**Six-axis robot arm with stowage stand, for planetary lander and rover research**

**Who and why**
- Our research group builds it for its own experiments: sampling, placing instruments and stowing, as an arm on a lander would.
- Two arms a year.

**Goals**
- Carry 1 kg at full stretch, in Earth gravity.
- Reach at least 1.1 m from the shoulder's axis to the tool face. The face is plain, for our own tools.
- Speeds: base and shoulder 2°/s, elbow 3°/s, last three axes 5°/s.
- Base and tool each turn through at least 300°. The shoulder swings from 25° below level to 130° above.
- Hold the pose, with payload, when power is cut.
- Stow without tools, with the arm's weight off its drives.

**Safety and service**
- A broken signal wire or a software fault must not drive an axis past its travel.
- A failed motor is changed without opening the gearing.
- Every motor can be heated and its temperature read, so that we can practise thermal control.

**Limits**
- Arm at most 7 kg; arm and stand at most 50 kg.
- Stowed, it fits a bench 1.2 m by 0.6 m.
- Indoors, 0 to 40 °C. No grease may drip on samples.

**Fits to**
- The bench: six M8 bolts from below, on a 200 mm circle.
- Our test rack, which holds the drives: 28 V for motors and heaters, 5 V for sensors.

**Maker**
- A small precision machine shop. Two a year pays for no moulds or casting patterns, and one fitter assembles each arm.

# The design

## What gravity asks of each joint

1. **Load cases.** I choose links of 655 and 540 mm. With 81.5 mm from the wrist's centre to the end of the tool face's pilot, the reach is 1,277 mm. With its centre at the tool face, the payload asks 9.81 N × 1.277 m = 12.5 N·m of the shoulder. The links, joints and harness beyond it add an estimated 27 N·m, so I design for 40 N·m. The elbow needs about 13 N·m and each wrist axis at most about 1 N·m. The turret's axis is vertical: it turns no weight, but its bearings take the 40 N·m as tilt.

## Folding flat beside the upper arm

2. **Two links side by side.** With both links in one plane, the forearm would strike the upper tube before it folded flat. So the upper tube runs 111 mm to one side of the turret's axis, and the elbow joint brings the forearm's roll axis back into the turret's plane. The elbow can then open from 0 to 180°. The forearm is 115 mm shorter than the upper arm, so the folded wrist lands about 116 mm in front of the turret and not in it.

3. **A cranked forearm.** A straight forearm tube would leave the wrist 103 mm off the roll axis, and every roll would then move the wrist's centre. Two 20° bends set the tube's end off by that 103 mm (24 + 42 + 37), so the last three axes meet in one point. The bend radius is 115 mm, about four tube diameters, for bending in the T6 temper.

## One joint layout in three sizes

4. **Strain wave gears behind small gearmotors.** A planetary gearhead alone, with 1° of play, would let the tool move 19 mm at 1.1 m. I put a strain wave set after it, which divides that play by 101 or 161. The flexible cup is held and the rigid ring turns the drum.

| | Shoulder | Turret, elbow | Last three |
|---|---|---|---|
| Needed | 40 N·m | elbow 13 N·m | about 1 N·m |
| Gear rated | 52 N·m | 31 N·m | 7.8 N·m |
| Total ratio | 66 × 161 = 10,626 | 66 × 101 = 6,666 | 53 × 101 = 5,353 |
| Motor speed | 3,540 rpm | elbow 3,330 rpm | 4,460 rpm |

5. **Cup inside, bearings outside.** The cup nests in the hub, and two thin angular contact bearings sit round it, so the joints are only 42 to 48 mm long between their faces. On the turret's 50 × 62 mm pair, the effective spread is 6 + 56 × tan 30° = 38 mm, so 40 N·m puts about 1.05 kN on each bearing. A blocked shoulder drive at 118 N·m makes it 3.1 kN, which still has to be set against the bearing's static rating. Hubs, drums and caps are 7075 aluminium. A spring-energised PTFE seal runs on a hard anodised land to keep the grease in.

6. **The motor plugs in from behind.** Its 4 mm hexagon enters a socket in the input shaft, and four M2.5 screws hold its plate. The gear room stays shut when the motor comes out.

7. **Holding without power.** A released brake needs wires and a supply on each axis. A passive magnetic detent needs neither. At the shoulder 5 mN·m × 10,626 = 53 N·m, at the elbow 23 and at the last three 8 N·m. The price is that the motor always works against it.

8. **Three barriers at each end of travel.** The controller reads a 350° potentiometer track. Behind it, two Hall switches per joint act as normally closed contacts, so a broken switch wire bars the axis from moving toward that end. Behind those, 3° past the travel, a lug on the hub meets the end of a lane in the seal ring. At the shoulder's lower stop, a blocked drive plus the arm's weight gives 153 N·m: 4.4 kN at 35 mm radius on 15 mm² is 292 MPa, against a yield of at least 460 MPa. That is a steady push: the blow of a rotor that meets the stop at full speed still has to be worked out, for lug and gears.

## Light links and outside cables

9. **Tubes of 28 × 1.5 mm in 6061-T6.** The section modulus is 785 mm³, so 40 N·m gives 51 MPa, and a blocked shoulder drive at 118 N·m gives 150 MPa, against a yield of about 240 MPa. The rivet holes and the bond aren't in that sum and have to be worked out too. A thicker tube would be stiffer, but adds weight that the shoulder has to lift. The tubes are bonded and riveted into 7075 fittings. Open elbow brackets turn the corner between two joints at the shoulder, elbow and wrist, and leave the motors and screws within reach.

10. **Cables outside.** The input shaft fills the middle of every joint, so no harness can pass through. Two harnesses run over the arm, and a third feeds the turret's motor through the pedestal. They end at 15, 37 and 50-way sockets on the box, so no plug fits another's place. Ties threaded through pairs of holes anchor the moving loops of the three main axes. Each motor has a foil heater with a Pt1000 sensor.

## A stand that carries the folded arm

11. **Aluminium box, table and braced beam.** The same stand in steel would weigh about 100 kg. In 6061 plate it is estimated at 36 kg. The elbow's drum lies in a low acetal saddle on the beam, with the shoulder 9.2° below level, and the wrist's fitting lies on a tall saddle beside the turret. The drives simply lower the arm into both.

## Making two a year

- Turned: hubs, drums, caps, seal rings, shafts, lock rings, motor plates and pedestal. Each drum is reamed for its pins together with its own seal ring, and the two stay a pair.
- Milled from billet or plate: brackets, tube fittings, stand and saddles. The fittings are open on one side, so cutters and drivers get in.
- Upper tube sawn, forearm tube bent over a mandrel, socket shelf laser cut and bent, two small cable ramps printed.
- Bought: gearmotors, gear sets, bearings, seals, position tracks, heaters, sockets, magnets, fasteners, the transport strap and the rack's braking relays (these last two aren't in the model yet).

## Assembly and service

1. Build each joint on the bench: seal ring, bearings, lock ring, ground shim, cup, drum, input shaft, cap, sensors and motor.
2. Bond and rivet the links in a jig. Screw the forearm's flange to its joint first, because the cranked tube will cover three screws.
3. Bolt up the box, brace, table, beam and saddles.
4. Mount the arm from the pedestal outward, threading the anchor ties before each joint covers them.
5. Lay the harnesses and size each loop at both hard stops.

Every motor, heater and sensor board unplugs. The turret's motor comes out downward through the box.

## Check against the brief

- **1 kg at full stretch:** gear ratings met (40 of 52 N·m at the shoulder). Starting a full-load lift against the detent is to be tested.
- **Reach 1.1 m:** met, 1,277 mm.
- **Speeds:** to be tested under load, at the motor speeds above.
- **Base and tool 300°:** the joints turn 340° each; that the cable loops follow to both ends is to be tested.
- **Shoulder −25° to +130°:** −30° to +150° in the open, but missed over the beam and saddles, where the controller must stop it early. Is it enough for your experiments if the full downswing needs the turret turned clear of the beam and both saddles?
- **Holds without power:** met for an arm at rest, 53 against 40 N·m at the shoulder and 23 against 13 at the elbow. Whether the detents catch an arm that is moving down when power is cut is to be tested. They hardly slow a spinning rotor, so three two-pole relays go with each arm, to be fitted in the rack before the arm first runs. They drop out with the motor supply, part each motor from its drive and short its leads, to brake it until the detent grips.
- **Stows without tools, weight off the drives:** no tools needed; how much weight the detents still hold once the arm lies in the saddles is to be tested. The saddles don't clamp, so a loose 700 mm hook-and-loop strap goes with each arm, to be closed by hand over the forearm for transport. The loop round beam, brace and forearm takes about 540 mm, which leaves 160 mm of overlap.
- **Wire break or software fault:** missed so far. The switches and hard stops end the motion, but up to 3° past the travel. Over the beam and saddles they come too late for the shoulder: only the controller stops it there, so a software fault can drive the arm into the stand. A barrier that doesn't rely on software is still missing there. Each cable loop's length and the links' clearance still have to be worked out right up to the hard stops; these then count as the ends of travel, with the controller's limits 3° inside. The model doesn't have these changes yet.
- **Motor change:** the gearing stays shut; room to withdraw the motors inside the brackets is to be tested. The detent comes out with its motor, so the arm must first lie in its saddles or hang in a sling.
- **Heating and temperature:** met, one heater and sensor on each motor.
- **Mass:** to be weighed; estimated 6 kg for the arm and 42 kg in all.
- **Bench space:** met. The stand covers 876 × 424 mm, which leaves over 300 mm of length for the cable loop beyond the elbow.
- **0 to 40 °C:** to be tested. At 0 °C the shoulder's drum closes by 68 mm × 13 × 10⁻⁶ × 20 = 0.018 mm of its 0.02 mm clearance. The 0.002 mm left is less than a usual bore tolerance, so each drum has to be bored to its measured bearings.
- **No grease drips:** to be tested.
- **Bench bolts, 28 V and 5 V:** met. The box's floor has six M8 threads on a 200 mm circle. The heaters take 28 V, and the motors 28 V from a supply of their own, pulsed to 24 V. The sensors take at most 6 × (40 + 10) mA = 0.3 A at 5 V, of the 0.5 A limit.
- **Two a year:** met, with no moulds or patterns.
- **One fitter:** not shown; to be tried on the first arm.

Weak spots, of which the harness loop stays open:
- The payload alone bends the tubes by about 9 mm at the tool (9.81 × 1,277³ / (3 × 69,000 × 11,000)).
- The thinner harness loop over the shoulder flexes on an estimated 12 mm radius, which is tight: under seven diameters of its 1.8 mm cables, where moving cables usually need 7.5 to 10. It has to be laid wider before release, to the cable maker's least moving radius, and its lay needs checking at both ends of travel.
- The turret's twelve screws sit under the pedestal's neck and need a ball-end driver leaning out by 14°.

design.py (build123d, millimetres) builds the pieces and their assembly, and ends with product, the parts list, where each made piece names the folder of its shop programs. Part 1 of 3:

FILE: design.py
"""Light six-axis arm for planetary landers and rovers: the ground model on its stowage stand."""
from collections import defaultdict, namedtuple
from dataclasses import dataclass
from math import acos, asin, atan2, ceil, copysign, cos, degrees, radians, tan

from build123d import *


UP = (Align.CENTER, Align.CENTER, Align.MIN)
DOWN = (Align.CENTER, Align.CENTER, Align.MAX)

# ---------------------------------------------------------------- standards
Metric = namedtuple("Metric", "pitch core clear head key")  # ISO 261 coarse threads, ISO 273 holes, ISO 4762 heads
M = {1.6: Metric(0.35, 1.25, 1.8, 3, 1.5), 2: Metric(0.4, 1.6, 2.4, 3.8, 1.5), 2.5: Metric(0.45, 2.05, 2.9, 4.5, 2),
     3: Metric(0.5, 2.5, 3.4, 5.5, 2.5), 4: Metric(0.7, 3.3, 4.5, 7, 3), 5: Metric(0.8, 4.2, 5.5, 8.5, 4),
     8: Metric(1.25, 6.8, 9, 13, 6)}
FINE, CREST = 0.75, 0.04  # pitch of the lock ring's thread; its 6g crest lies so much under the bearings that pass it
RELIEF, RELIEF_DEPTH = 1.3, 0.55  # its relief groove
FIT, FLANGE_FIT = 0.03, 0.08  # off each spigot: within a joint, and between a joint and its links
CLOSE_FIT = 0.01  # at each journal, small bearing seat and spigot that centres a spline: turned to suit the bought part
EDGE = 0.3  # lead-in chamfer
RUN_OUT = 3  # pitches that a blind hole is drilled beyond its thread

# ---------------------------------------------------------------- the joint family
# A joint's z runs from the hub's mounting face toward its output; the motor stands out below z = 0.
Bearing = namedtuple("Bearing", "bore od width grams")
Gear = namedtuple("Gear", "size ratio rated peak od width pcd holes cup pitch_d boss boss_t bore boss_pcd boss_holes hub hub_h shaft key grams")
Motor = namedtuple("Motor", "d watts amps ratio gearhead can detent_d detent holds encoder pilot shaft pcd screw screw_l screws grams")

HUB_FLANGE = 4.5
SPIGOT_H = 2
DRUM_Z = 7  # the groove lies between the hub's flange and the drum
RING_Z, SKIRT, RING_FIT, NIP = 5, 0.9, 0.14, 0.02  # the seal ring seats in the drum's skirt; the shim sets its nip on the outer races
RACE_FIT = 0.02  # the drum slides over the outer races, and has not closed on them at 0 C: this model works from 0 to 40 C
CLAMP_L, CLAMP_Z, CLAMP_SINK = 20, 28, 4.3  # the seal ring's M2 screws: their length, and the floor and width of their wells
# Hard stops: the hub's lug runs in a lane under the seal ring, behind its apron. A blocked drive with the arm's weight and payload gives
# 153 N m at the shoulder and 79 at the elbow: 292 and 242 MPa on the lug's flank, against a yield of 460 or more
LANE_Z, APRON, LANE_R = 7.6, 1, 0.8  # the lane's roof, the wall round it, and its corners
LUG_TOP, LUG_R = 7.3, 2.6  # the lug's top, and its blend into the seal's land
STOP_AT, OVERRUN = 36, 3  # the hub's lug in the middle of the travel, from the sensor holder; degrees from each end to the stop
PIN_D, PIN_L, PIN_SEAT, PIN_HOLE = 2.5, 8, 2.48, 2.52  # ISO 8734 m6, tight in one piece and sliding in the other; each shears at 4.4 kN
HUB_PIN_AT = -45  # it clocks the hub on its link
RING_PINS, RING_PIN_Z = (108, 252, 0), 7.8  # they lead a stop's torque from the seal ring into the drum; each drum is reamed with its own ring
RING_PIN_REAM, RING_PIN_DRILL = PIN_L + 0.5, PIN_L + 1.5  # depths of their holes, from a pin's foot
SEAL_Z, SEAL_W, SEAL_HEEL, SEAL_LIP = 8.4, 2.8, 0.7, 2.5
BEARING_Z = 11.3
SHIM_T, SHIM_STOCK = 0.3, 0.8  # as ground for a bearing pair of full width; the blank suits a pair that is 0.5 short
LOCK_T, LOCK_W = 3, 3
SPANNER_HOLES = 4  # in the lock ring's rim
WIPER_ROOM, WIPER_L, WIPER_W, WIPER_T, WIPER_BEND, TRACK_T = 1.7, 6.5, 2, 0.1, 0.3, 0.6
BARREL_WALL, CARRIER_W, CARRIER_KEY, CARRIER_T = 1.7, 3, 1.5, 0.6  # the wiper's carrier is keyed in the hub's rim
CAP_T, PILOT_H, DOME_T = 3, 2.5, 1.3
PLATE_T, PLATE_SCREWS = 3, 4
WASHER_T, WASHER_SEAT, GRIP_T = 1.5, 2, 0.1
WASHER_GAP = 0.5  # between the cup washer's spigot and the input bearing; the sizes round it scatter by 0.25 at most
CUP_RELIEF = 3  # room under the flexspline's diaphragm
RECESS_Z, SHAFT_Z, MOTOR_SHAFT_L = 5, 1.5, 9  # room over the motor's screws, and the input shaft's lower end
HEX, HEX_L, HEX_PILOT, HEX_CHIPS, HEX_MOUTH = 4, 6, 4.2, 1.5, 4.9  # the gearhead's hexagon plugs into the input shaft
HEX_SOCKET = 4.06  # across flats, as ISO 4762's socket for a 4 mm hexagon
ABUT, END_FLOAT, BOSS_WALL = 0.6, 0.1, 2  # shoulders of the input shaft's two bearings, its play between them, the cap's boss
WAVE_NOSE = 0.2  # the wave generator is shut in between the shaft's shoulder and the end shim
END_SHIM, END_SHIM_W = 0.6, 1  # under the cap's bearing; chosen from 0.1 to 1.1 to leave the end float, within 0.05
SHAFT_FLAT, FLAT_L, SET_SCREW_L = 0.5, 4, 4  # under the wave generator's two set screws
KEY_L, KEY_SEAT, KEY_ROOM = 10, 1.8, 1.4  # DIN 6885 A 3 x 3: its length, and the keyways' depths in shaft and hub
RING_SCREWS = 12  # M3, on both faces of every joint
HALF_STEP = 180 / RING_SCREWS
CAP_CLOCK = 30  # from the sensor holder to the first of the cap's own screws
MAGNET_D, MAGNET_T, SWITCH_AT = 3, 2, 2.1  # a limit magnet, and the two Hall switches from the board's middle
HOLDER_Z, HOLDER_H, HOLDER_T, HOLDER_L = 9, 14, 7, 40  # the white sensor holder; lengths along the drum's skin
EAR_L, EAR_T, EAR_AT, EAR_THREAD = 54, 2.5, 24, 3.2
EAR_DRILL = 4  # depth of the core holes for the holder's screws: the drill's point stays clear of the bearing seat
BOARD_R, BOARD_W, BOARD_L, BOARD_T, BOARD_SCREW_AT = 40, 5.6, 38, 1, 16.3  # one curved board for all sizes
LEAD_AT, TAIL_D, TAIL_HOLE = 10.5, 0.45, 0.65  # the holder's two sockets, and their tails down to the board
PICO_PITCH, PICO_T, PICO_H, PICO_R = 1.25, 4.2, 8, 1.3  # Molex PicoBlade, and the corners of its pocket
BOARD_NETS, TRACK_NETS = ("CW", "CCW", "POS", "+5V", "GND"), ("GND", "POS", "+5V")  # sockets J1 and J2, from pin 1
SENSOR_SOCKETS = {-1: BOARD_NETS, 1: TRACK_NETS}  # by their side of the holder
HEADER_D, HEADER_AT, HEADER_IN = 3, -3, 0.5  # feed-through for the track's leads; its nose clocks the track
RIBBON_W, RIBBON_T, RIBBON_OUT, RIBBON_BACK, RIBBON_R = 10, 0.9, 9, 4.5, 3.5  # the small encoders' own flat cable
FOIL_T, FOIL_SOCKET, FOIL_SOCKET_AT = 0.25, (5, 8.3, 4.3), 8  # heater, and its JST GH socket so far from the motor's back


@dataclass(frozen=True)
class JointSize:
    name: str
    drum: float
    length: float  # mounting face to output face
    mount_pcd: float
    spigot: float
    link_pcd: float
    pilot: float
    cap_pcd: float  # two screws keep the cap on while no link is fitted, and clock the link
    cap_screw: float
    spline_z: float
    plate: float
    motor_clock: float  # the plate's screws lie clear of the encoder's socket
    clamp_screws: int
    ring_pins: int
    lug: float  # degrees
    magnet_beyond: float  # degrees beyond the travel: the nearer switch then trips within 2.5 degrees of the end, and stays on up to the stop
    bearing: Bearing
    input_bearing: Bearing
    cap_bearing: Bearing
    gear: Gear
    motor: Motor

    flange = property(lambda j: j.drum - 1)
    land = property(lambda j: j.bearing.bore + 3)  # where the seal runs: hard anodised 50 um, and polished to size
    clamp_pcd = property(lambda j: j.drum - 6)
    ring = property(lambda j: j.drum - RING_FIT - 2 * SKIRT)
    lane = property(lambda j: j.ring - 2 * APRON)
    lug_tip = property(lambda j: j.lane - 2 * LANE_R - 0.2)
    bearing_top = property(lambda j: BEARING_Z + 2 * j.bearing.width)
    hub_top = property(lambda j: j.bearing_top + LOCK_T)
    relief_top = property(lambda j: j.bearing_top - EDGE)
    shim = property(lambda j: (j.room - 0.2, j.bearing.od - 0.4))  # bore and outside
    barrel = property(lambda j: j.bearing.bore - 2 * BARREL_WALL)
    room = property(lambda j: j.bearing.od - 2.5)
    web_z = property(lambda j: j.hub_top + WIPER_ROOM)
    header_z = property(lambda j: j.web_z - HEADER_D / 2 - 0.1)
    floor_z = property(lambda j: j.spline_z - j.gear.cup - GRIP_T)
    boss_top = property(lambda j: j.floor_z + GRIP_T + j.gear.boss_t)
    spline_top = property(lambda j: j.spline_z + j.gear.width)
    drum_top = property(lambda j: j.length - CAP_T)
    input_z = property(lambda j: j.floor_z - WASHER_SEAT - WASHER_GAP - j.input_bearing.width)
    wave_z = property(lambda j: j.spline_z - j.gear.hub_h)
    boss_z = property(lambda j: j.spline_top + WAVE_NOSE + END_SHIM)  # the underside of the cap's bearing
    recess = property(lambda j: j.motor.pcd + M[j.motor.screw].head + 1.5)  # over the motor's screws
    plate_pcd = property(lambda j: j.plate - 6)
    through_spline = property(lambda j: j.link_pcd == j.gear.pcd)  # the link's screws also hold the circular spline
    encoder_z = property(lambda j: -SPIGOT_H - j.motor.gearhead - j.motor.can - j.motor.detent)
    board_x = property(lambda j: j.drum / 2 + HOLDER_T / 2)


# Bearings, gear sets and gearmotors have catalogue sizes
SMALL = JointSize(
    "Small", drum=66, length=42, mount_pcd=56, spigot=49, link_pcd=59, pilot=52, cap_pcd=59, cap_screw=3, spline_z=32.5,
    plate=38, motor_clock=40, clamp_screws=6, ring_pins=1, lug=7, magnet_beyond=10,
    bearing=Bearing(45, 55, 6, grams=24), input_bearing=Bearing(7, 11, 3, grams=0.8), cap_bearing=Bearing(6, 10, 3, grams=0.7),
    gear=Gear(size=14, ratio=100, rated=7.8, peak=28, od=50, width=6, pcd=44, holes=6, cup=18.5, pitch_d=35.56, boss=23, boss_t=3, bore=11,
              boss_pcd=17, boss_holes=6, hub=14.6, hub_h=9, shaft=6, key=0, grams=(45, 18, 27)),
    motor=Motor(d=22, watts=5, amps=0.4, ratio=53, gearhead=24, can=26, detent_d=22, detent=3, holds=1.5, encoder=9, pilot=10, shaft=5,
                pcd=17, screw=2, screw_l=6, screws=3, grams=88))
MEDIUM = JointSize(
    "Medium", drum=73, length=46, mount_pcd=60, spigot=52, link_pcd=54, pilot=46, cap_pcd=64, cap_screw=2, spline_z=35.5,
    plate=42, motor_clock=50, clamp_screws=10, ring_pins=3, lug=7, magnet_beyond=10,
    bearing=Bearing(50, 62, 6, grams=35), input_bearing=Bearing(7, 11, 3, grams=0.8), cap_bearing=Bearing(8, 12, 3.5, grams=1),
    gear=Gear(size=17, ratio=100, rated=31, peak=70, od=60, width=6.5, pcd=54, holes=12, cup=21.4, pitch_d=43.18, boss=27.2, boss_t=3.6, bore=11,
              boss_pcd=19, boss_holes=6, hub=18.8, hub_h=10, shaft=8, key=0, grams=(75, 30, 45)),
    motor=Motor(d=26, watts=11, amps=0.8, ratio=66, gearhead=32, can=32, detent_d=26, detent=5, holds=3.5, encoder=11, pilot=13, shaft=5,
                pcd=20, screw=2.5, screw_l=8, screws=3, grams=160))
LARGE = JointSize(
    "Large", drum=82, length=48, mount_pcd=65, spigot=57, link_pcd=62, pilot=54, cap_pcd=74.5, cap_screw=2, spline_z=36.5,
    plate=55, motor_clock=25, clamp_screws=10, ring_pins=3, lug=9, magnet_beyond=9,
    bearing=Bearing(55, 68, 7, grams=50), input_bearing=Bearing(8, 16, 5, grams=4), cap_bearing=Bearing(9, 14, 3, grams=1.3),
    gear=Gear(size=20, ratio=160, rated=52, peak=120, od=70, width=7.5, pcd=62, holes=12, cup=21.3, pitch_d=50.8, boss=32, boss_t=4.3, bore=16,
              boss_pcd=24, boss_holes=8, hub=20.9, hub_h=10, shaft=9, key=3, grams=(130, 56, 84)),
    motor=Motor(d=32, watts=20, amps=1.0, ratio=66, gearhead=36, can=52, detent_d=42, detent=14, holds=5, encoder=18, pilot=19, shaft=6,
                pcd=26, screw=3, screw_l=8, screws=4, grams=390))
OPTICAL_W, OPTICAL_L, OPTICAL_OUT = 30, 41, 4  # the shoulder's encoder; its socket ends inside the circle of the joint's screws
SOCKET_W, SOCKET_T, SOCKET_OUT = 14, 7, 6  # the socket on the side of each encoder

# ---------------------------------------------------------------- links
Bracket = namedtuple("Bracket", "d wall reach lip scoop before after clock carries notched", defaults=[False])  # reach: from each face to where the axes cross
Fitting = namedtuple("Fitting", "d wall tube centre lip bore pcd carries", defaults=[None])  # centre: from the face to the tube's axis

LINK_FLANGE = 3.5
DRIVER_HOLE = 4  # lets a straight driver through the other leg of a bracket
NOTCH_L = 5  # where such a hole would graze the rim, it runs out as a notch
SCOOP_R = 25
CREASE_R = 8
UPPER_ARM, UPPER_D = 655, 28
FOREARM, FOREARM_D = 540, 28
SEAMS, SEAM_R, SEAM_DEPTH = (138, 352), 10, 0.1  # two faint, hollow rings round the upper tube, from its shoulder end
TUBE_WALL, GLUE_GAP = 1.5, 0.1
SLEEVE_WALL, SLEEVE_L, SLEEVE_R = 1.5, 25, 10
SLANT, RIM_R = 34, 1  # cut across the open end of each fitting, and the round on its rim, which the harness passes
RIVETS, RIVET_AT, RIVET_HOLE = 3, 13, 2.5  # from the sleeve's mouth
SHOULDER_CLOCK, FOREARM_CLOCK = -15, 195  # where each drum's sensor holder points, seen from its link
SHOULDER_BRACKET = Bracket(76, 2, 41, 18, 10, MEDIUM, LARGE, -165, "shoulder")
ELBOW_BRACKET = Bracket(72, 1.8, 39, 19, 8, MEDIUM, SMALL, -105, "forearm roll")
WRIST_BRACKET = Bracket(68, 1.5, 37, 19, 5, SMALL, SMALL, 195, "tool roll", notched=True)
SHOULDER_FITTING = Fitting(LARGE.drum, 2.2, UPPER_D, 22, 10, LARGE.pilot, LARGE.link_pcd)
ELBOW_FITTING = Fitting(MEDIUM.flange, 1.8, UPPER_D, 26, 10, MEDIUM.spigot, MEDIUM.mount_pcd, "elbow")
WRIST_FITTING = Fitting(SMALL.flange, 1.5, FOREARM_D, 24, 10, SMALL.spigot, SMALL.mount_pcd, "wrist")
ROOT_T, ROOT_H, ROOT_SEAT = 4.5, 30, 6  # the forearm's flange
BEND, BEND_R, BEND_AT = 20, 115, 69  # the forearm's two bends, wide enough for the T6 temper; the first corner from the roll joint's face
WRIST_OFFSET = WRIST_FITTING.centre + SMALL.length + WRIST_BRACKET.reach  # axes 4, 5 and 6 meet in one point
WRIST_AT = FOREARM - ELBOW_BRACKET.reach - SMALL.length
UPPER_TUBE_L = UPPER_ARM - SHOULDER_FITTING.d / 2 - ELBOW_FITTING.d / 2
FOREARM_END = WRIST_AT - WRIST_FITTING.d / 2

PEDESTAL_H, PEDESTAL_WALL = 109, 2
FOOT_D, FOOT_T, FOOT_PCD, FOOT_SCREWS = 102, 5, 84, 4
FOOT_SPIGOT, DOWEL_D, DOWEL_L = 64, 4, 10
CONE_LOW, CONE_HIGH, CONE_TOP, NECK_D, NECK_T = 62, 49, 96, 68, 7.5
WINDOW, WINDOW_R, WINDOW_Z = (24, 34), 8, 42  # for the turret motor's plug, at the back
GROMMET_T, GROMMET_LIP = 0.8, 1.5  # the strip round the window's edge
BRIDGE_PITCH, BRIDGE_HOLE, BRIDGE_SINK = 6, 3, 3.6  # a tie bridge: two holes in a wall, through which a tie is threaded
BRIDGE_AT, BRIDGE_Z = 20, 48  # the one that holds the turret's harness

# ---------------------------------------------------------------- stand
TABLE, TABLE_T, TABLE_CORNER, TABLE_EDGE = 345, 30, 10, 0.5
EDGE_HOLES, EDGE_PITCH, EDGE_THREAD, EDGE_SINK = 5, 70, 18, 10
TABLE_PCD, TABLE_SCREWS, SINK_D, SINK_H = 200, 6, 18, 9
TABLE_BORE = 56  # the turret's motor comes out downward, through the box
TAG_AT = (-85, -75)  # a spare bonding screw
BOX, BOX_WALL, BOX_CORNER = 300, 15, 3  # a cube
END_T, END_RIM, END_PITCH, END_HOLE, END_SINK = 20, 6, 200, 150, 11.2  # lid and floor
WALL_H, WALL_THREAD = BOX - 2 * END_RIM, 12
PANEL, PANEL_R, PANEL_DEPTH = 248, 12, 3
PORT_D, SIDE_PORT_D, SIDE_PORT_AT, PEEP_D, PEEP_AT = 146, 20, 94, 10, (-52, 86)
BEAM_W, BEAM_END, BEAM_FOOT, BEAM_R, BEAM_CORNER = 40, 703, 30, 20, 8
HEAD_FROM, HEAD_BACK, BEAM_SINK = 572, 105, 14
BEAM_SCREWS = [(306 + 144 * k, 0) for k in range(3)]
BRACE_END, BRACE_NOSE, BRACE_H, BRACE_SLOPE = 608, 33, 290, 33.5
BRACE_CHORD, BRACE_LEG, BRACE_TIP, BRACE_R = 53, 60, 477, 11
BRACE_THREAD, BRACE_SCREWS = 22, (-40, -260)  # below the box's top
TALL_AT = (113.5, -112)  # the face that carries the post, set where the wrist comes down
TALL_FOOT, TALL_FOOT_T, TALL_FRONT, TALL_SCREWS = (74, 38), 10, 28, [(-29, -18), (29, -18)]
GUSSET_W, GUSSET_SIDE, GUSSET_TOP, GUSSET_H = 64, 22, 20, 78
POST_W, POST_T, POST_Z, POST_TOP, POST_SCREWS = 13, 7, 13, 135, (22, 64)
POST_HEAD, POST_HEAD_T, POST_R = 30, 4, 4
SADDLE_THREAD, SADDLE_SCREWS = 7, [(0, -11), (0, 11)]
SADDLE_W, SADDLE_T, SADDLE_SIDE, SADDLE_EDGE = 41, 12, 18, 1.5
HORN_AT, HORN_H, HORN_R, HORN_Z, HORN_LEAD = 15, 25, 19, 35, 6  # the round between the horns: its radius, centre and lead-in
TOOTH, TOOTH_ROOT, TOOTH_SEAT, TOOTH_RAMP = (20, 11), 15, 25.5, 10
LOW_AT = (633, 59)  # the middle of the block, set where the elbow comes down
LOW_BLOCK, LOW_CORNER, LOW_T, LOW_H, LOW_R = (44, 46), 3, 6, 22, 8
LOW_SCREWS = [(-48, 19), (62, 19), (7, -31)]
LOW_OUTLINE = [(-3, -40), (17, -40), (70, 14), (70, 27), (37, 34), (-23, 34), (-56, 27), (-56, 14)]
LOW_SCALLOP, LOW_SINK, LOW_SADDLE_SCREWS = 20, 16, [(-12, 4), (12, 4)]
LOW_BACK, LOW_LIP, LOW_SEAT = 56, 22, (13.5, 69)  # heights of the saddle's two sides; the elbow's axis when the shoulder is 9.2 degrees down
LOW_LEAD = 4  # on both edges of its seat
SHELF_AT, SHELF_W, SHELF_OUT, SHELF_H, SHELF_T = (84, 120), 76, 104, 50, 3  # under it is room for a hood and its cable's bend
SHELF_SCREWS = [(-26, -28), (26, -28)]
DSub = namedtuple("DSub", "pins face shell posts")  # IEC 60807-3 shells; three sizes, so that no plug fits another's socket
DSUB_15, DSUB_37 = DSub(15, (12.5, 39.2), (7.9, 24.7), 33.3), DSub(37, (12.5, 69.3), (7.9, 54.8), 63.5)
DSUB_50 = DSub(50, (15.4, 67), (10.8, 52.4), 61.1)
DSUB_FLANGE, DSUB_SHELL, DSUB_EAR, DSUB_ROOM = 1, 6, 4, 0.5  # a free shell on each side; the screws beyond the body; play in the cut-out
JACK_HEX, JACK_H, JACK_THREAD = 4.75, 5.8, 2.85  # 4-40 UNC jack posts
SOCKETS = [(DSUB_15, -23, -57), (DSUB_37, -1, -57), (DSUB_50, 22, -57)]  # on the shelf
TABLE_Z = BOX + TABLE_T

# Stowed, the elbow's drum lies in the low saddle; the forearm is rolled a quarter turn, and its wrist fitting lies on the tall saddle's tooth
ELBOW_Z, WRIST_Z = LOW_H + LOW_SEAT[1], POST_TOP + TOOTH_SEAT + WRIST_FITTING.d / 2  # of their axes, over the table
DIP = asin((PEDESTAL_H + MEDIUM.length + SHOULDER_BRACKET.reach - ELBOW_Z) / UPPER_ARM)
RISE = asin((WRIST_Z - ELBOW_Z) / FOREARM)
WRIST_X = UPPER_ARM * cos(DIP) - FOREARM * cos(RISE)
STOWED = {"shoulder": -degrees(DIP), "elbow": degrees(RISE - DIP), "forearm roll": 90}

# ---------------------------------------------------------------- cable ties
Eye = namedtuple("Eye", "d angle slope rise", defaults=[0])  # a bundle, where it lies, and its slope against the way round; at 90 the band itself goes over it
Tie = namedtuple("Tie", "d head eyes length wall ramp", defaults=[0, False])  # wall: of the bridges that it is threaded through
TIE_W, TIE_T, TIE_HEAD, TIE_BASE, TIE_LIFT = 2.5, 0.9, (3.6, 4.6, 4.6), 9, 1.3
RAMP_L, RAMP_W, RAMP_H, RAMP_RISE = 6, 11, 2.6, 30  # a wedge under the bundle leads a moving loop up over the drum beside it
KNOT_TAILS, KNOT_TAIL_L = (75, -35), 16  # the two ends of the lacing tape at the neck
TURRET_BUNDLE, ARM_BUNDLE, WRIST_BUNDLE, LOOP_BUNDLE = 4.2, 6.6, 8.4, 5
TABLE_TIE = (83, -20)  # on the table's front edge
NECK_TIE, BRACKET_TIE, ELBOW_TIE, DRUM_TIE = -22, -10, -8, 35  # from their joint's mounting face
UPPER_TIES, FOREARM_TIES = (52, 260, 493, 529, 544), (42, 221, 393)  # along their tube
TIES = {"Table tie": Tie(0, None, [Eye(TURRET_BUNDLE, 0, 105)], 100),
        "Neck tie": Tie(50.5, -85, [Eye(WRIST_BUNDLE, -20, 75), Eye(ARM_BUNDLE, 115, 10)], 300, PEDESTAL_WALL),
        "Top bracket tie": Tie(SHOULDER_BRACKET.d, None, [Eye(ARM_BUNDLE - 1, 196, 105, RAMP_RISE)], 100, SHOULDER_BRACKET.wall, ramp=True),
        "Side bracket tie": Tie(SHOULDER_BRACKET.d, None, [Eye(WRIST_BUNDLE, 140, 78, RAMP_RISE)], 100, SHOULDER_BRACKET.wall, ramp=True),
        "Upper tie": Tie(UPPER_D, 20, [Eye(ARM_BUNDLE - 1, 103, 90), Eye(WRIST_BUNDLE - 0.5, 77, 90)], 140),
        "Elbow tie": Tie(ELBOW_FITTING.d, None, [Eye(WRIST_BUNDLE, 195, 150, 15)], 100, ELBOW_FITTING.wall),  # its outer hole is a notch in the rim
        "Motor tie": Tie(SMALL.motor.d, 20, [Eye(4, 90, 90)], 100),
        "Roll drum tie": Tie(SMALL.drum, 250, [Eye(WRIST_BUNDLE, 220, 80, -20)], 300),
        "Forearm tie": Tie(FOREARM_D, 60, [Eye(WRIST_BUNDLE - 1, 0, 85)], 140),
        "Wrist drum tie": Tie(SMALL.drum, 50, [Eye(ARM_BUNDLE, 30, 170), Eye(LOOP_BUNDLE, -45, 195)], 300),
        "Tool drum tie": Tie(SMALL.drum, 15, [Eye(LOOP_BUNDLE, -18, 55, 52)], 300)}
# The ties that anchor the loops of the three main axes, by the axis on whose carrier their bridges lie; they are threaded before the joint goes on
ANCHORS = {"turret": (NECK_TIE, "Neck tie"), "shoulder": (BRACKET_TIE, "Top bracket tie", "Side bracket tie"), "elbow": (ELBOW_TIE, "Elbow tie")}

# ---------------------------------------------------------------- pose and travel, in degrees
POSE = {"turret": 0, "shoulder": -5, "elbow": 29, "forearm roll": 0, "wrist": 90, "tool roll": 15}
TRAVEL = {"turret": (-170, 170), "shoulder": (-30, 150), "elbow": (0, 180), "forearm roll": (-150, 150), "wrist": (-120, 120), "tool roll": (-170, 170)}


# ================================================================ features used throughout
def broken(corners):
    """The points of an outline; a corner given as (x, y, c) is chamfered by c."""
    points = []
    for before, corner, after in zip(corners[-1:] + corners, corners, corners[1:] + corners[:1]):
        here = Vector(*corner[:2])
        ends = [here + (Vector(*p[:2]) - here).normalized() * corner[2] for p in (before, after)] if corner[2:] else [here]
        points += [(round(p.X, 4), round(p.Y, 4)) for p in ends]
    return points


def outline(corners, plane=Plane.XZ):
    """A sketch through these corners; on XZ it is the half section of a turned piece."""
    with BuildSketch(plane, mode=Mode.PRIVATE) as sketch:
        with BuildLine():
            Polyline(*broken(corners), close=True)
        make_face()
    return sketch.sketch


def ring_section(bore, od, low, high, edge=0):
    return [(r, z, edge) if edge else (r, z) for r, z in ((bore / 2, low), (od / 2, low), (od / 2, high), (bore / 2, high))]


def sink(d, depth):
    """A hole that goes down from each current location."""
    Cylinder(d / 2, depth, align=DOWN, mode=Mode.SUBTRACT)


def tapped(d, depth):
    """A blind thread, with the core hole that runs on beyond it."""
    sink(d, depth)
    sink(M[d].core, depth + RUN_OUT * M[d].pitch)


def radial(r, z, angle=0):
    """A place on a round face, with its z pointing outward."""
    return Rot(0, 0, angle) * Pos(r, 0, z) * Rot(0, 90, 0)


def circle_of(pcd, count, z=0, start=0):
    return [Rot(0, 0, start + 360 * k / count) * Pos(pcd / 2, 0, z) for k in range(count)]


def along_skin(length, r):
    """The angle that an arc of this length spans."""
    return length / radians(r)


def sector(r_in, r_out, angle):
    """A sketch of a piece of a ring, even about the x axis."""
    with BuildSketch(mode=Mode.PRIVATE) as sketch:
        with BuildLine():
            inner, outer = CenterArc((0, 0), r_in, -angle / 2, angle), CenterArc((0, 0), r_out, -angle / 2, angle)
            Line(inner @ 0, outer @ 0)
            Line(inner @ 1, outer @ 1)
        make_face()
    return sketch.sketch


# ================================================================ joint pieces, each in three sizes
def beyond_travel(a, middle, more):
    """The angles so far beyond each end of an axis's travel; at 340 degrees of travel the two fall together."""
    half = (TRAVEL[a.name][1] - TRAVEL[a.name][0]) / 2 + more
    return sorted({(middle + side * half) % 360 for side in (-1, 1)})


def magnet_places(axles, r):
    return [radial(r, HUB_FLANGE / 2, angle) for a in axles for angle in beyond_travel(a, HALF_STEP, a.size.magnet_beyond)]


def magnet_pockets(j):
    return magnet_places([a for a in AXLES if a.size is j], j.flange / 2)


def wiper_place(j):
    """On the hub's rim; in the middle of the travel the wiper's tip lies opposite the track's gap."""
    r = j.bearing.bore / 2
    return Rot(0, 0, HALF_STEP + HEADER_AT + 180 - degrees(atan2(WIPER_L, r + WIPER_W / 2))) * Pos(r, 0, j.hub_top)


def hub_section(j):
    seat, crest, root = (j.bearing.bore - CLOSE_FIT) / 2, (j.bearing.bore - CREST) / 2, j.bearing.bore / 2 - RELIEF_DEPTH
    groove, plate_top, heads, bore = j.relief_top, PLATE_T - SPIGOT_H, j.recess / 2, (j.gear.bore + CLOSE_FIT) / 2
    outside = [((j.spigot - FLANGE_FIT) / 2, -SPIGOT_H, EDGE), ((j.spigot - FLANGE_FIT) / 2, 0), (j.flange / 2, 0, EDGE), (j.flange / 2, HUB_FLANGE, 0.2),
               (j.lug_tip / 2, HUB_FLANGE), (j.lug_tip / 2, LUG_TOP), (j.land / 2, LUG_TOP), (j.land / 2, BEARING_Z, EDGE), (seat, BEARING_Z),
               (seat, groove - RELIEF), (root, groove - RELIEF), (root, groove), (crest, groove), (crest, j.hub_top, 0.5)]
    # one bore takes the input bearing and, over it, the spigot that centres the flexspline
    inside = [(j.barrel / 2, j.hub_top, EDGE), (j.barrel / 2, j.floor_z), (bore, j.floor_z, EDGE), (bore, j.input_z),
              (bore - ABUT, j.input_z), (bore - ABUT, RECESS_Z, EDGE), (heads, RECESS_Z), (heads, plate_top),
              (j.plate / 2, plate_top), (j.plate / 2, -SPIGOT_H, EDGE)]
    return outside + inside


def make_hub(j):
    """The fixed half: carries the motor behind, the flexspline within and the bearings outside."""
    with BuildPart() as hub:
        revolve(outline(hub_section(j)), Axis.Z)
        with BuildSketch(Plane.XY.offset(HUB_FLANGE)) as collar:  # all of it but the stop lug
            Circle(j.drum / 2)
            Circle(j.land / 2, mode=Mode.SUBTRACT)
            add(sector(j.barrel / 2, j.drum, j.lug), rotation=HALF_STEP + STOP_AT, mode=Mode.SUBTRACT)
            fillet(collar.vertices().sort_by_distance(Vector(j.land / 2, 0).rotate(Axis.Z, HALF_STEP + STOP_AT))[:2], LUG_R)
        extrude(amount=LUG_TOP - HUB_FLANGE, mode=Mode.SUBTRACT)
        revolve(outline(ring_section(j.gear.boss, j.barrel - 0.6, j.floor_z - CUP_RELIEF, j.floor_z)), Axis.Z, mode=Mode.SUBTRACT)
        with PolarLocations(j.mount_pcd / 2, RING_SCREWS):
            Hole(3 / 2)
        with PolarLocations(j.mount_pcd / 2, 1, HUB_PIN_AT):
            Hole(PIN_SEAT / 2)
        with PolarLocations(j.gear.boss_pcd / 2, j.gear.boss_holes):
            Hole(3 / 2)
        with Locations(*[p * Rot(180, 0, 0) for p in circle_of(j.plate_pcd, PLATE_SCREWS, PLATE_T - SPIGOT_H, j.motor_clock)]):
            tapped(2.5, 6)
        with Locations(*magnet_pockets(j)):
            sink(MAGNET_D + 0.1, MAGNET_T)
        with Locations(wiper_place(j)):
            Box(3 * BARREL_WALL, CARRIER_W, CARRIER_KEY, align=DOWN, mode=Mode.SUBTRACT)
    return hub.part


def drum_section(j):
    r, seat, spline = j.drum / 2, (j.bearing.od + RACE_FIT) / 2, j.gear.od / 2
    mouth = [(spline, j.drum_top, EDGE)]
    if not j.through_spline:
        mouth = [(spline + 1.5, j.drum_top, EDGE), (spline + 1.5, j.drum_top - 1.7), (spline, j.drum_top - 1.7, EDGE)]
    web = round(j.gear.pitch_d / 2 + 1.2, 1)
    inside = [(spline, j.spline_z), (web, j.spline_z), (web, j.web_z, EDGE), (j.room / 2, j.web_z), (j.room / 2, j.bearing_top + SHIM_T),
              (seat, j.bearing_top + SHIM_T), (seat, BEARING_Z + NIP, 0.5), (r - SKIRT, BEARING_Z + NIP), (r - SKIRT, DRUM_Z, EDGE)]
    return [(r, DRUM_Z, EDGE), (r, j.drum_top, EDGE)] + mouth + inside


def ear_places(j, r):
    return [radial(r, HOLDER_Z + HOLDER_H / 2, side * along_skin(EAR_AT, j.drum / 2)) for side in (-1, 1)]


def clamp_places(j, z=0):
    """The seal ring's screws, clear of its lane's ends."""
    return circle_of(j.clamp_pcd, j.clamp_screws, z, STOP_AT - 180 / j.clamp_screws)


def ring_pin_places(j, z):
    return [Rot(0, 0, angle) * Pos(j.clamp_pcd / 2, 0, z) for angle in RING_PINS[:j.ring_pins]]


def make_drum(j):
    """The turning half: sleeved over the bearings, with the circular spline on its web."""
    with BuildPart() as drum:
        revolve(outline(drum_section(j), Plane.YZ), Axis.Z)
        with Locations((0, 0, j.drum_top)), Locations(*clamp_places(j)):
            CounterBoreHole(M[2].clear / 2, CLAMP_SINK / 2, j.drum_top - CLAMP_Z)
        with Locations(*ring_pin_places(j, RING_PIN_Z)), Locations(Rot(180, 0, 0)):
            sink(PIN_HOLE, RING_PIN_REAM)
            sink(PIN_D - 0.2, RING_PIN_DRILL)
        with Locations((0, 0, j.spline_z)), PolarLocations(j.gear.pcd / 2, j.gear.holes, HALF_STEP):
            sink(3, j.spline_z - j.web_z)
        with Locations((0, 0, j.drum_top)):
            with PolarLocations(j.cap_pcd / 2, 2, CAP_CLOCK):
                tapped(j.cap_screw, 6.5 if j.cap_screw == 3 else 4)
            if not j.through_spline:
                with PolarLocations(j.link_pcd / 2, RING_SCREWS, HALF_STEP):
                    tapped(3, 6.5)
        with Locations(*ear_places(j, j.drum / 2)):
            sink(2, EAR_THREAD)
            sink(M[2].core, EAR_DRILL)
        with Locations(radial(j.drum / 2, j.header_z, HEADER_AT)):
            sink(HEADER_D, (j.drum - j.room) / 2 + 0.5)
    return drum.part


def cap_section(j):
    r, top, roof = j.drum / 2, j.length + PILOT_H, j.length + PILOT_H - DOME_T
    outside = [(r, j.drum_top, EDGE), (r, j.length, EDGE), ((j.pilot - FLANGE_FIT) / 2, j.length), ((j.pilot - FLANGE_FIT) / 2, top, 0.5), (0, top)]
    seat, boss, shoulder = (j.cap_bearing.od + CLOSE_FIT) / 2, j.cap_bearing.od / 2 + BOSS_WALL, j.boss_z + j.cap_bearing.width + END_FLOAT
    dome = [(0, roof), (seat - ABUT, roof), (seat - ABUT, shoulder), (seat, shoulder), (seat, j.boss_z, EDGE),
            (boss, j.boss_z), (boss, roof), (j.pilot / 2 - 2, roof)]
    if j.through_spline:  # its spigot is faced to suit, so that it clamps the circular spline just before the rim seats
        low, step = j.spline_top - NIP, j.pilot / 2 - 0.5  # the step clears the flexspline's rim
        return outside + dome + [(j.pilot / 2 - 2, j.boss_z), (step, j.boss_z), (step, low), ((j.gear.od - FIT) / 2, low, EDGE), ((j.gear.od - FIT) / 2, j.drum_top)]
    heads, spigot, low = j.gear.od / 2 + 0.2, (j.gear.od - FIT) / 2 + 1.5, j.drum_top - 1.5  # it clears the spline's own screws
    return outside + dome + [(j.pilot / 2 - 2, j.length - 0.3), (heads, j.length - 0.3), (heads, low), (spigot, low, EDGE), (spigot, j.drum_top)]


def make_cap(j):
    """Closes the gear room and carries the input shaft's far end. On the last joint it is the tool face: 12 x M3 on a 59 circle round a 52 pilot."""
    with BuildPart() as cap:
        revolve(outline(cap_section(j)), Axis.Z)
        with PolarLocations(j.link_pcd / 2, RING_SCREWS, HALF_STEP):
            Hole(M[3].clear / 2)
        with PolarLocations(j.cap_pcd / 2, 2, CAP_CLOCK):
            Hole(M[j.cap_screw].clear / 2)
    return cap.part


def seal_ring_section(j):
    r, gap, blend, seat = j.ring / 2, j.land / 2 + 0.4, j.land / 2 + LUG_R, j.room / 2
    return [(gap, LANE_Z), (blend, LANE_Z), (blend, RING_Z), (r, RING_Z), (r, BEARING_Z, EDGE), (seat, BEARING_Z, 0.2), (seat, SEAL_Z), (gap, SEAL_Z)]


def make_seal_ring(name):
    """Drawn up into the drum, it clamps the outer races and holds the seal; the two ends of its lane are the hard stops of this axis."""
    j, (low, high) = axle(name).size, TRAVEL[name]
    with BuildPart() as ring:
        revolve(outline(seal_ring_section(j), Plane.YZ), Axis.Z)
        with BuildSketch(Plane.XY.offset(RING_Z)) as lane:
            add(sector(j.land / 2, j.lane / 2, high - low + 2 * OVERRUN + j.lug), rotation=STOP_AT)
            fillet(lane.vertices().sort_by_distance((0, 0, 0))[-2:], LANE_R)
        extrude(amount=LANE_Z - RING_Z, dir=(0, 0, 1), mode=Mode.SUBTRACT)
        with Locations(*clamp_places(j, BEARING_Z)):
            Hole(2 / 2)
        with Locations(*ring_pin_places(j, BEARING_Z)):
            Hole(PIN_SEAT / 2)
    return ring.part


def lock_ring_section(j):
    r = j.bearing.bore / 2
    return [(r, 0), (r + LOCK_W, 0, EDGE), (r + LOCK_W, LOCK_T, EDGE), (r, LOCK_T)]


def spanner_holes(j):
    return [radial(j.bearing.bore / 2 + LOCK_W, LOCK_T / 2, 45 + 360 * k / SPANNER_HOLES) for k in range(SPANNER_HOLES)]


def make_lock_ring(j):  # draws the inner races together, which gives the matched pair its preload
    with BuildPart() as ring:
        revolve(outline(lock_ring_section(j)), Axis.Z)
        with Locations(*spanner_holes(j)):
            sink(LOCK_T / 2, LOCK_W / 2)
    return ring.part


def make_shim(j):  # between the outer races and the drum's shoulder; ground to suit the measured pair and seat, for a nip of 0.02 to 0.04
    with BuildPart() as shim:
        revolve(outline(ring_section(*j.shim, 0, SHIM_T)), Axis.Z)
    return shim.part


def cup_washer_section(j):
    bore, spigot, low = j.gear.bore / 2 - ABUT, (j.gear.bore - CLOSE_FIT) / 2, -j.gear.boss_t - GRIP_T - WASHER_SEAT
    return [(bore, low), (spigot, low, EDGE), (spigot, 0), (j.gear.boss / 2, 0, EDGE), (j.gear.boss / 2, WASHER_T), (bore, WASHER_T)]


def make_cup_washer(j):  # centres the flexspline and spreads its screws' load; it bears on the boss alone
    with BuildPart() as washer:
        revolve(outline(cup_washer_section(j)), Axis.Z)
        with PolarLocations(j.gear.boss_pcd / 2, j.gear.boss_holes):
            Hole(M[3].clear / 2)
    return washer.part


def input_shaft_section(j):
    journal, collar = (j.input_bearing.bore - CLOSE_FIT) / 2, j.input_bearing.bore / 2 + ABUT
    seat, body = (j.gear.shaft - CLOSE_FIT) / 2, j.gear.shaft / 2 + ABUT
    low, top = j.input_z + j.input_bearing.width, j.boss_z + j.cap_bearing.width + EDGE
    return [(0, SHAFT_Z), (journal, SHAFT_Z, EDGE), (journal, low), (collar, low), (collar, j.floor_z), (body, j.floor_z),
            (body, j.wave_z), (seat, j.wave_z), (seat, top, EDGE), (0, top)]


def key_place(j):
    """The floor of the input shaft's keyway."""
    return radial(j.gear.shaft / 2 - KEY_SEAT, j.wave_z + 2 + KEY_L / 2, 90)


def make_input_shaft(j):  # from the gearhead through the flexspline's bottom to the wave generator
    with BuildPart() as shaft:
        revolve(outline(input_shaft_section(j), Plane.YZ), Axis.Z)
        with Locations(Pos(0, 0, SHAFT_Z) * Rot(180, 0, 0)):
            CounterSinkHole(HEX_PILOT / 2, HEX_MOUTH / 2, HEX_L + HEX_CHIPS, 90)
        with BuildSketch(Plane.XY.offset(SHAFT_Z)):
            RegularPolygon(HEX_SOCKET / 2, 6, major_radius=False)
        extrude(amount=HEX_L, mode=Mode.SUBTRACT)
        with Locations((0, 0, j.spline_z)), Locations(*wave_screws(j.gear, j.gear.shaft / 2 - SHAFT_FLAT)):
            Box(FLAT_L, j.gear.shaft, 2 * SHAFT_FLAT, align=UP, mode=Mode.SUBTRACT)
        if j.gear.key:
            with BuildSketch(Plane(key_place(j))):
                SlotOverall(KEY_L, j.gear.key)
            extrude(amount=j.gear.key, mode=Mode.SUBTRACT)
    return shaft.part


def motor_plate_section(j):
    return ring_section(j.motor.pilot, j.plate - FIT, -SPIGOT_H, PLATE_T - SPIGOT_H, EDGE)


def make_motor_plate(j):
    with BuildPart() as plate:
        revolve(outline(motor_plate_section(j)), Axis.Z)
        with PolarLocations(j.motor.pcd / 2, j.motor.screws):
            Hole(M[j.motor.screw].clear / 2)
        with PolarLocations(j.plate_pcd / 2, PLATE_SCREWS):
            Hole(M[2.5].clear / 2)
    return plate.part


def on_board(length):
    """A place on the sensor board's middle line, so far from its middle."""
    return Pos(-BOARD_R, 0) * Rot(0, 0, along_skin(length, BOARD_R)) * Pos(BOARD_R, 0)


def sensor_socket_place(j, side):
    """The mouth of a socket in the holder's top, with y along its pins: side -1 for the harness, 1 for the track's leads."""
    return Pos(j.board_x, 0, HOLDER_Z + HOLDER_H) * on_board(side * LEAD_AT)


def pin_row(nets):
    return GridLocations(0, PICO_PITCH, 1, len(nets))


def pico_length(nets):
    return (len(nets) - 1) * PICO_PITCH + PICO_T


def make_sensor_holder(j):
    """The white block on each drum; the limit switch board hangs under it, and the board's two sockets sit in its top."""
    r = j.drum / 2
    with BuildPart() as holder:
        with BuildSketch(Plane.XY.offset(HOLDER_Z)) as plan:
            add(sector(r, r + HOLDER_T, along_skin(HOLDER_L, r)))
            add(sector(r, r + EAR_T, along_skin(EAR_L, r)))
            fillet([v for v in plan.vertices() if Vector(v).length > r + 1 and Vector(v).get_angle(Vector(1, 0)) < along_skin(EAR_AT, r)], 1.6)
        extrude(amount=HOLDER_H)
        for side, nets in SENSOR_SOCKETS.items():
            with BuildSketch(Plane(sensor_socket_place(j, side))):
                RectangleRounded(PICO_T, pico_length(nets) + 2 * PICO_R, PICO_R)
            extrude(amount=-PICO_H, mode=Mode.SUBTRACT)
            with BuildSketch(Plane(sensor_socket_place(j, side))):
                SlotCenterToCenter(pico_length(nets) - PICO_T, 3, rotation=90)
            extrude(amount=-HOLDER_H, mode=Mode.SUBTRACT)
        with Locations(*ear_places(j, r + EAR_T)):
            sink(M[2].clear, EAR_T + 1)
        with Locations(*[Pos(j.board_x, 0, HOLDER_Z) * on_board(side * BOARD_SCREW_AT) * Rot(180, 0, 0) for side in (-1, 1)]):
            tapped(1.6, 3.6)
    return holder.part


def make_sensor_board():  # a Hall limit switch for each end of the travel, and the way on for the position track's leads
    with BuildPart() as board:
        with BuildSketch():
            with Locations((-BOARD_R, 0)):
                add(sector(BOARD_R - BOARD_W / 2, BOARD_R + BOARD_W / 2, along_skin(BOARD_L, BOARD_R)))
            with Locations(on_board(-BOARD_SCREW_AT), on_board(BOARD_SCREW_AT)):
                Circle(M[1.6].clear / 2, mode=Mode.SUBTRACT)
            for side, nets in SENSOR_SOCKETS.items():  # it hangs upside down
                with Locations(on_board(-side * LEAD_AT)), pin_row(nets):
                    Circle(TAIL_HOLE / 2, mode=Mode.SUBTRACT)
        extrude(amount=BOARD_T)
    return board.part


# ================================================================ links
def pin_place(name):
    """Where the pin of an axis's hub enters the link that carries it, in that axis's frame."""
    a = axle(name)
    return Rot(0, 0, hub_clock(a) + HUB_PIN_AT) * Pos(a.size.mount_pcd / 2, 0)


def cone_r(z):
    return (CONE_HIGH + (CONE_LOW - CONE_HIGH) * max(CONE_TOP - z, 0) / (CONE_TOP - FOOT_T)) / 2


def bridge_holes():
    return [radial(cone_r(z) + 0.2, z, BRIDGE_AT) for z in (BRIDGE_Z - BRIDGE_PITCH / 2, BRIDGE_Z + BRIDGE_PITCH / 2)]


def anchor_holes(name):
    """The tie bridges in the piece that carries an axis, in that axis's frame."""
    z, *ties = ANCHORS.get(name, [0])
    return [Pos(0, 0, z) * bridge_place(TIES[tie], eye) * Pos(0, side * BRIDGE_PITCH / 2) for tie in ties for eye in TIES[tie].eyes for side in (-1, 1)]


def tie_holes(wall):
    """A bridge's hole at each current location, with its edge broken."""
    CounterSinkHole(BRIDGE_HOLE / 2, BRIDGE_SINK / 2, wall + 1, 90)


def pedestal_section():
    neck, spigot = PEDESTAL_H - NECK_T, (FOOT_SPIGOT - FLANGE_FIT) / 2
    outside = [(spigot, -SPIGOT_H, EDGE), (spigot, 0), (FOOT_D / 2, 0, EDGE), (FOOT_D / 2, FOOT_T, 0.5), (CONE_LOW / 2, FOOT_T),
               (CONE_HIGH / 2, CONE_TOP), (CONE_HIGH / 2, neck), (NECK_D / 2, neck), (NECK_D / 2, PEDESTAL_H, EDGE)]
    seat, low, high = PEDESTAL_H - SPIGOT_H - 0.3, CONE_LOW / 2 - PEDESTAL_WALL, CONE_HIGH / 2 - PEDESTAL_WALL
    inside = [(MEDIUM.spigot / 2, PEDESTAL_H, EDGE), (MEDIUM.spigot / 2, seat), (high, seat), (high, CONE_TOP), (low, FOOT_T), (low, -SPIGOT_H, EDGE)]
    return outside + inside


def make_pedestal():
    with BuildPart() as pedestal:
        revolve(outline(pedestal_section()), Axis.Z)
        with PolarLocations(FOOT_PCD / 2, FOOT_SCREWS, 45):
            Hole(M[5].clear / 2)
        with Locations((0, -FOOT_PCD / 2)):  # earth screw
            Hole(4 / 2)
        with Locations((0, FOOT_PCD / 2)):
            Hole(DOWEL_D / 2)
        with Locations((0, 0, PEDESTAL_H)), PolarLocations(MEDIUM.mount_pcd / 2, RING_SCREWS):
            sink(M[3].clear, NECK_T)
        with Locations(Pos(0, 0, PEDESTAL_H) * pin_place("turret")):
            sink(PIN_HOLE, NECK_T)
        with Locations(*bridge_holes()):
            sink(BRIDGE_HOLE, 2 * PEDESTAL_WALL)
        with Locations((0, 0, PEDESTAL_H)), Locations(*anchor_holes("turret")):
            tie_holes(PEDESTAL_WALL)
        with BuildSketch(Plane.XZ):
            with Locations((0, WINDOW_Z)):
                RectangleRounded(*WINDOW, WINDOW_R)
        extrude(amount=-CONE_LOW / 2, mode=Mode.SUBTRACT)
    return pedestal.part


def scoop_sketch(b):
    """The opening that takes the outer corner off a bracket."""
    r = b.d / 2 + 1
    with BuildSketch(Plane.XZ, mode=Mode.PRIVATE) as scoop:
        Polygon((-r, b.lip - b.reach), (b.scoop, -b.scoop), (b.reach - b.lip, r), (-r, r), align=None)
        fillet(scoop.vertices().sort_by_distance((b.scoop, -b.scoop, 0))[0], SCOOP_R)
    return scoop.sketch


def notch_places(pcd):
    """The middles of a bracket's two notches, seen on the face whose screws they serve."""
    return [Pos(screw.position) * Pos(-NOTCH_L / 2, 0) for screw in circle_of(pcd, RING_SCREWS)[2::RING_SCREWS - 4]]

def make_bracket(b):
    """An open elbow between two joints whose axes cross at its origin: it stands on one along -z and carries the next along +x."""
    mitre = Plane((0, 0, 0), z_dir=(1, 0, 1))
    foot = Plane((0, 0, -b.reach), x_dir=(1, 0, 0), z_dir=(0, 0, -1))
    head = Plane((b.reach, 0, 0), x_dir=(0, 0, -1), z_dir=(1, 0, 0))
    with BuildPart() as room:
        Cylinder(b.d / 2 - b.wall, 2 * (b.reach - LINK_FLANGE), rotation=(0, 0, 180))
        split(bisect_by=mitre, keep=Keep.BOTTOM)
        mirror(about=mitre)
    with BuildPart() as bracket:
        Cylinder(b.d / 2, 2 * (b.reach + 2 * CREASE_R), rotation=(0, 0, 180))
        split(bisect_by=mitre, keep=Keep.BOTTOM)
        mirror(about=mitre)
        extrude(scoop_sketch(b), amount=b.d, both=True, mode=Mode.SUBTRACT)
        fillet(bracket.edges().sort_by_distance((b.d / 2, 0, -b.d / 2))[0], CREASE_R)
        add(room.part, mode=Mode.SUBTRACT)
        for face, bore, pcd in ((foot, b.before.pilot, b.before.link_pcd), (head, b.after.spigot, b.after.mount_pcd)):
            split(bisect_by=face, keep=Keep.BOTTOM)
            with Locations(face):
                CounterSinkHole(bore / 2, bore / 2 + EDGE, LINK_FLANGE + 1, 90)
                with Locations(*circle_of(pcd, RING_SCREWS)[1:]):  # the inner corner has no room for a screw
                    sink(M[3].clear, LINK_FLANGE + 1)
            with Locations(face.offset(-b.reach)), PolarLocations(pcd / 2, 2, -2 * HALF_STEP, 4 * HALF_STEP, endpoint=True):
                sink(DRIVER_HOLE, b.d)
            if b.notched:
                with BuildSketch(face.offset(-b.reach)), Locations(*notch_places(pcd)):
                    SlotCenterToCenter(NOTCH_L, DRIVER_HOLE)
                extrude(amount=-b.d, mode=Mode.SUBTRACT)
        if b.carries in ANCHORS:
            with Locations(head), Locations(*anchor_holes(b.carries)):
                tie_holes(b.wall)
        with Locations(head.location * pin_place(b.carries)):
            sink(PIN_HOLE, LINK_FLANGE + 1)
        with Locations(foot), PolarLocations(b.before.cap_pcd / 2, 2, -b.clock - CAP_CLOCK):  # over the heads of the cap's screws
            sink(M[b.before.cap_screw].head + 0.3, LINK_FLANGE + 1)
    return bracket.part


def rivet_places(d, z):
    """Three places round a tube or sleeve along z."""
    return [radial(d / 2, z, 360 * k / RIVETS) for k in range(RIVETS)]


def sleeve_place(f):
    """The floor of a fitting's sleeve, with z along the tube and x away from the joint."""
    return Plane((f.d / 2, 0, f.centre), x_dir=(0, 0, 1), z_dir=(1, 0, 0)).location


def fitting_height(f):
    return f.centre + f.tube / 2 + SLEEVE_WALL + 1


def make_fitting(f, cap=None, clock=0):
    """A slant-cut cup on a joint's face (z = 0), blended into the sleeve for a tube along +x."""
    r, sleeve = f.d / 2, f.tube / 2 + SLEEVE_WALL
    slant = Plane(Pos(-r, 0, f.lip) * Rot(0, -SLANT, 0))
    with BuildPart() as fitting:
        with Locations((0, 0, f.centre)):
            Cylinder(r, 4 * f.centre, rotation=(0, 0, 180))
        with BuildSketch(Plane.YZ):
            with Locations((0, f.centre)):
                Circle(sleeve)
        extrude(amount=r + SLEEVE_L)
        fillet(fitting.edges().filter_by(GeomType.BSPLINE), SLEEVE_R)
        split(bisect_by=Plane.XY, keep=Keep.TOP)
        split(bisect_by=Plane.XY.offset(fitting_height(f)), keep=Keep.BOTTOM)
        split(bisect_by=slant, keep=Keep.BOTTOM)
        ends = fitting.faces().filter_by(slant) + fitting.faces().filter_by(Plane.XY).sort_by(Axis.Z)[-1:]
        fillet(ends.edges(), RIM_R)
        with Locations((0, 0, LINK_FLANGE)):
            Cylinder(r - f.wall, 2 * f.centre, rotation=(0, 0, 180), align=UP, mode=Mode.SUBTRACT)
        with Locations(Rot(180, 0, 0)):
            CounterSinkHole(f.bore / 2, f.bore / 2 + EDGE, LINK_FLANGE + 1, 90)
            with PolarLocations(f.pcd / 2, RING_SCREWS):
                sink(M[3].clear, LINK_FLANGE)
            if f.carries:
                with Locations(pin_place(f.carries)):
                    sink(PIN_HOLE, LINK_FLANGE)
            if f.carries in ANCHORS:
                with Locations(*anchor_holes(f.carries)):
                    tie_holes(f.wall)
            if cap:  # over the heads of the cap's screws
                with PolarLocations(cap.cap_pcd / 2, 2, -clock - CAP_CLOCK):
                    sink(M[cap.cap_screw].head + 0.3, cap.cap_screw + 0.5)
        with Locations(sleeve_place(f)):
            with Locations((0, 0, SLEEVE_L)):
                CounterSinkHole(f.tube / 2 + GLUE_GAP, f.tube / 2 + GLUE_GAP + EDGE, SLEEVE_L, 90)
                sink(f.tube - 2 * TUBE_WALL, SLEEVE_L + 8)
            with Locations(*rivet_places(2 * sleeve, SLEEVE_L - RIVET_AT)):
                Hole(RIVET_HOLE / 2, 2 * SLEEVE_WALL)
    return fitting.part


def forearm_flange_section():
    r, sleeve, bore, roof = SMALL.drum / 2, FOREARM_D / 2 + SLEEVE_WALL, FOREARM_D / 2 + GLUE_GAP, PILOT_H + 0.2
    outside = [(r, 0, EDGE), (r, ROOT_T, EDGE), (SMALL.pilot / 2, ROOT_T), (sleeve, ROOT_T + 3, 2), (sleeve, ROOT_H, EDGE)]
    inside = [(bore, ROOT_H, EDGE), (bore, ROOT_SEAT), (FOREARM_D / 2 - TUBE_WALL, ROOT_SEAT), (FOREARM_D / 2 - TUBE_WALL, roof),
              (SMALL.pilot / 2, roof), (SMALL.pilot / 2, 0, EDGE)]
    return outside + inside


def make_forearm_flange():
    with BuildPart() as flange:
        revolve(outline(forearm_flange_section(), Plane.YZ), Axis.Z)
        with PolarLocations(SMALL.link_pcd / 2, RING_SCREWS):
            Hole(M[3].clear / 2)
        with PolarLocations(SMALL.cap_pcd / 2, 2, FOREARM_CLOCK + CAP_CLOCK):  # over the heads of the cap's screws
            Hole((M[SMALL.cap_screw].head + 0.3) / 2)
        with Locations(*rivet_places(FOREARM_D + 2 * SLEEVE_WALL, ROOT_H - RIVET_AT)):
            Hole(RIVET_HOLE / 2, 2 * SLEEVE_WALL)
    return flange.part


def upper_tube_rivets(d):
    return rivet_places(d, SLEEVE_L - RIVET_AT) + rivet_places(d, UPPER_TUBE_L - SLEEVE_L + RIVET_AT)


def make_upper_tube():
    with BuildPart() as tube:
        revolve(outline(ring_section(UPPER_D - 2 * TUBE_WALL, UPPER_D, 0, UPPER_TUBE_L), Plane.YZ), Axis.Z)
        with BuildSketch(Plane.YZ), Locations(*[(UPPER_D / 2 - SEAM_DEPTH + SEAM_R, z) for z in SEAMS]):
            Circle(SEAM_R)
        revolve(axis=Axis.Z, mode=Mode.SUBTRACT)
        with Locations(*upper_tube_rivets(UPPER_D)):
            Hole(RIVET_HOLE / 2, 2 * TUBE_WALL)
    return tube.part


def forearm_corners():
    return [(0, 0, ROOT_SEAT), (0, 0, BEND_AT), (WRIST_OFFSET, 0, BEND_AT + WRIST_OFFSET / tan(radians(BEND))), (WRIST_OFFSET, 0, FOREARM_END)]


def forearm_rivets(d):
    return rivet_places(d, ROOT_H - RIVET_AT) + [Pos(WRIST_OFFSET, 0, 0) * p for p in rivet_places(d, FOREARM_END - SLEEVE_L + RIVET_AT)]


def make_forearm_tube():
    with BuildPart() as tube:
        with BuildLine():
            FilletPolyline(*forearm_corners(), radius=BEND_R)
        with BuildSketch(Plane((0, 0, ROOT_SEAT), x_dir=(0, 1, 0), z_dir=(0, 0, 1))):
            Circle(FOREARM_D / 2)
            Circle(FOREARM_D / 2 - TUBE_WALL, mode=Mode.SUBTRACT)
        sweep()
        with Locations(*forearm_rivets(FOREARM_D)):
            Hole(RIVET_HOLE / 2, 2 * TUBE_WALL)
    return tube.part


# ================================================================ stand
def edge_threads():
    return [radial(TABLE / 2, -TABLE_T / 2, 90 * side) * Pos(0, (k - EDGE_HOLES // 2) * EDGE_PITCH) for side in range(4) for k in range(EDGE_HOLES)]


def make_table():
    """Its top is z = 0, with the turret's axis in the middle."""
    with BuildPart() as table:
        Box(TABLE, TABLE, TABLE_T, align=DOWN)
        chamfer(table.edges().filter_by(Axis.Z), TABLE_CORNER)
        chamfer(table.edges().group_by(Axis.Z)[-1], TABLE_EDGE)
        sink(FOOT_SPIGOT, SPIGOT_H + 1)
        chamfer(table.edges().filter_by(GeomType.CIRCLE).sort_by(Axis.Z)[-1], EDGE)
        Hole(TABLE_BORE / 2)
        with PolarLocations(TABLE_PCD / 2, TABLE_SCREWS):
            CounterBoreHole(M[8].clear / 2, SINK_D / 2, SINK_H)
        with PolarLocations(FOOT_PCD / 2, FOOT_SCREWS, 45):
            tapped(5, 13)
        with Locations((0, FOOT_PCD / 2)):
            sink(DOWEL_D, DOWEL_L - 4)
            sink(DOWEL_D - 0.2, DOWEL_L - 3)
        with Locations(TALL_AT), Locations(*TALL_SCREWS):
            tapped(5, 13)
        with Locations(TAG_AT):
            tapped(3, 9)
        with Locations(*edge_threads()):
            tapped(8, EDGE_THREAD)
            CounterSinkHole(8 / 2, EDGE_SINK / 2, 2, 90)
    return table.part


def make_beam():
    """Screwed to the table's edge by its foot; its head carries the low cradle."""
    root, half = TABLE / 2, BEAM_W / 2
    plan = [(root, -half), (BEAM_END, -half, BEAM_CORNER), (BEAM_END, HEAD_BACK, BEAM_CORNER), (HEAD_FROM, HEAD_BACK, BEAM_CORNER),
            (HEAD_FROM, half), (root + BEAM_FOOT, half), (root + BEAM_FOOT, root - TABLE_CORNER), (root, root - TABLE_CORNER)]
    with BuildPart() as beam:
        extrude(outline(plan, Plane.XY), amount=TABLE_T, dir=(0, 0, -1))
        fillet(beam.edges().filter_by(Axis.Z).filter_by_position(Axis.Y, half - 1, half + 1), BEAM_R)
        with Locations(*BEAM_SCREWS):
            CounterBoreHole(M[8].clear / 2, SINK_D / 2, BEAM_SINK)
        with Locations(LOW_AT), Locations(*LOW_SCREWS):
            tapped(5, 12)
        with Locations(radial(root + BEAM_FOOT, -TABLE_T / 2)), Locations((0, EDGE_PITCH), (0, 2 * EDGE_PITCH)):
            sink(M[8].clear, BEAM_FOOT)
    return beam.part


def make_brace():
    """Under the beam (z = 0) and against the box's side."""
    slope, leg = tan(radians(BRACE_SLOPE)), BOX / 2 + BRACE_LEG
    side = [(BOX / 2, 0), (BOX / 2, -BRACE_H), (BRACE_END - (BRACE_H - BRACE_NOSE) / slope, -BRACE_H), (BRACE_END, -BRACE_NOSE), (BRACE_END, 0, 5)]
    with BuildPart() as brace:
        extrude(outline(side), amount=BEAM_W / 2, both=True)
        with BuildSketch(Plane.XZ) as window:
            Polygon((leg, -BRACE_CHORD), (leg, -BRACE_CHORD - (BRACE_TIP - leg) * slope), (BRACE_TIP, -BRACE_CHORD), align=None)
            fillet(window.vertices(), BRACE_R)
        extrude(amount=BEAM_W, both=True, mode=Mode.SUBTRACT)
        with Locations(*BEAM_SCREWS):
            tapped(8, BRACE_THREAD)
        with Locations(*[Pos(BOX / 2, 0, z) * Rot(0, -90, 0) for z in BRACE_SCREWS]):
            tapped(8, BRACE_THREAD)
    return brace.part


def end_screws():
    """Two screws along each side of the box's lid and floor."""
    return [Rot(0, 0, 90 * k) * Pos((BOX - BOX_WALL) / 2, side * END_PITCH / 2) for k in range(4) for side in (-1, 1)]


def make_box_end():  # lid and floor; the outer face is z = 0
    with BuildPart() as end:
        Box(BOX, BOX, END_RIM, align=DOWN)
        chamfer(end.edges().filter_by(Axis.Z), BOX_CORNER)
        Box(BOX - 2 * BOX_WALL - 0.4, BOX - 2 * BOX_WALL - 0.4, END_T, align=DOWN)
        Hole(END_HOLE / 2)
        with PolarLocations(TABLE_PCD / 2, TABLE_SCREWS):
            Hole(8 / 2)
        with Locations(*end_screws()):
            CounterSinkHole(M[5].clear / 2, END_SINK / 2, counter_sink_angle=90)  # ISO 10642 M5
    return end.part
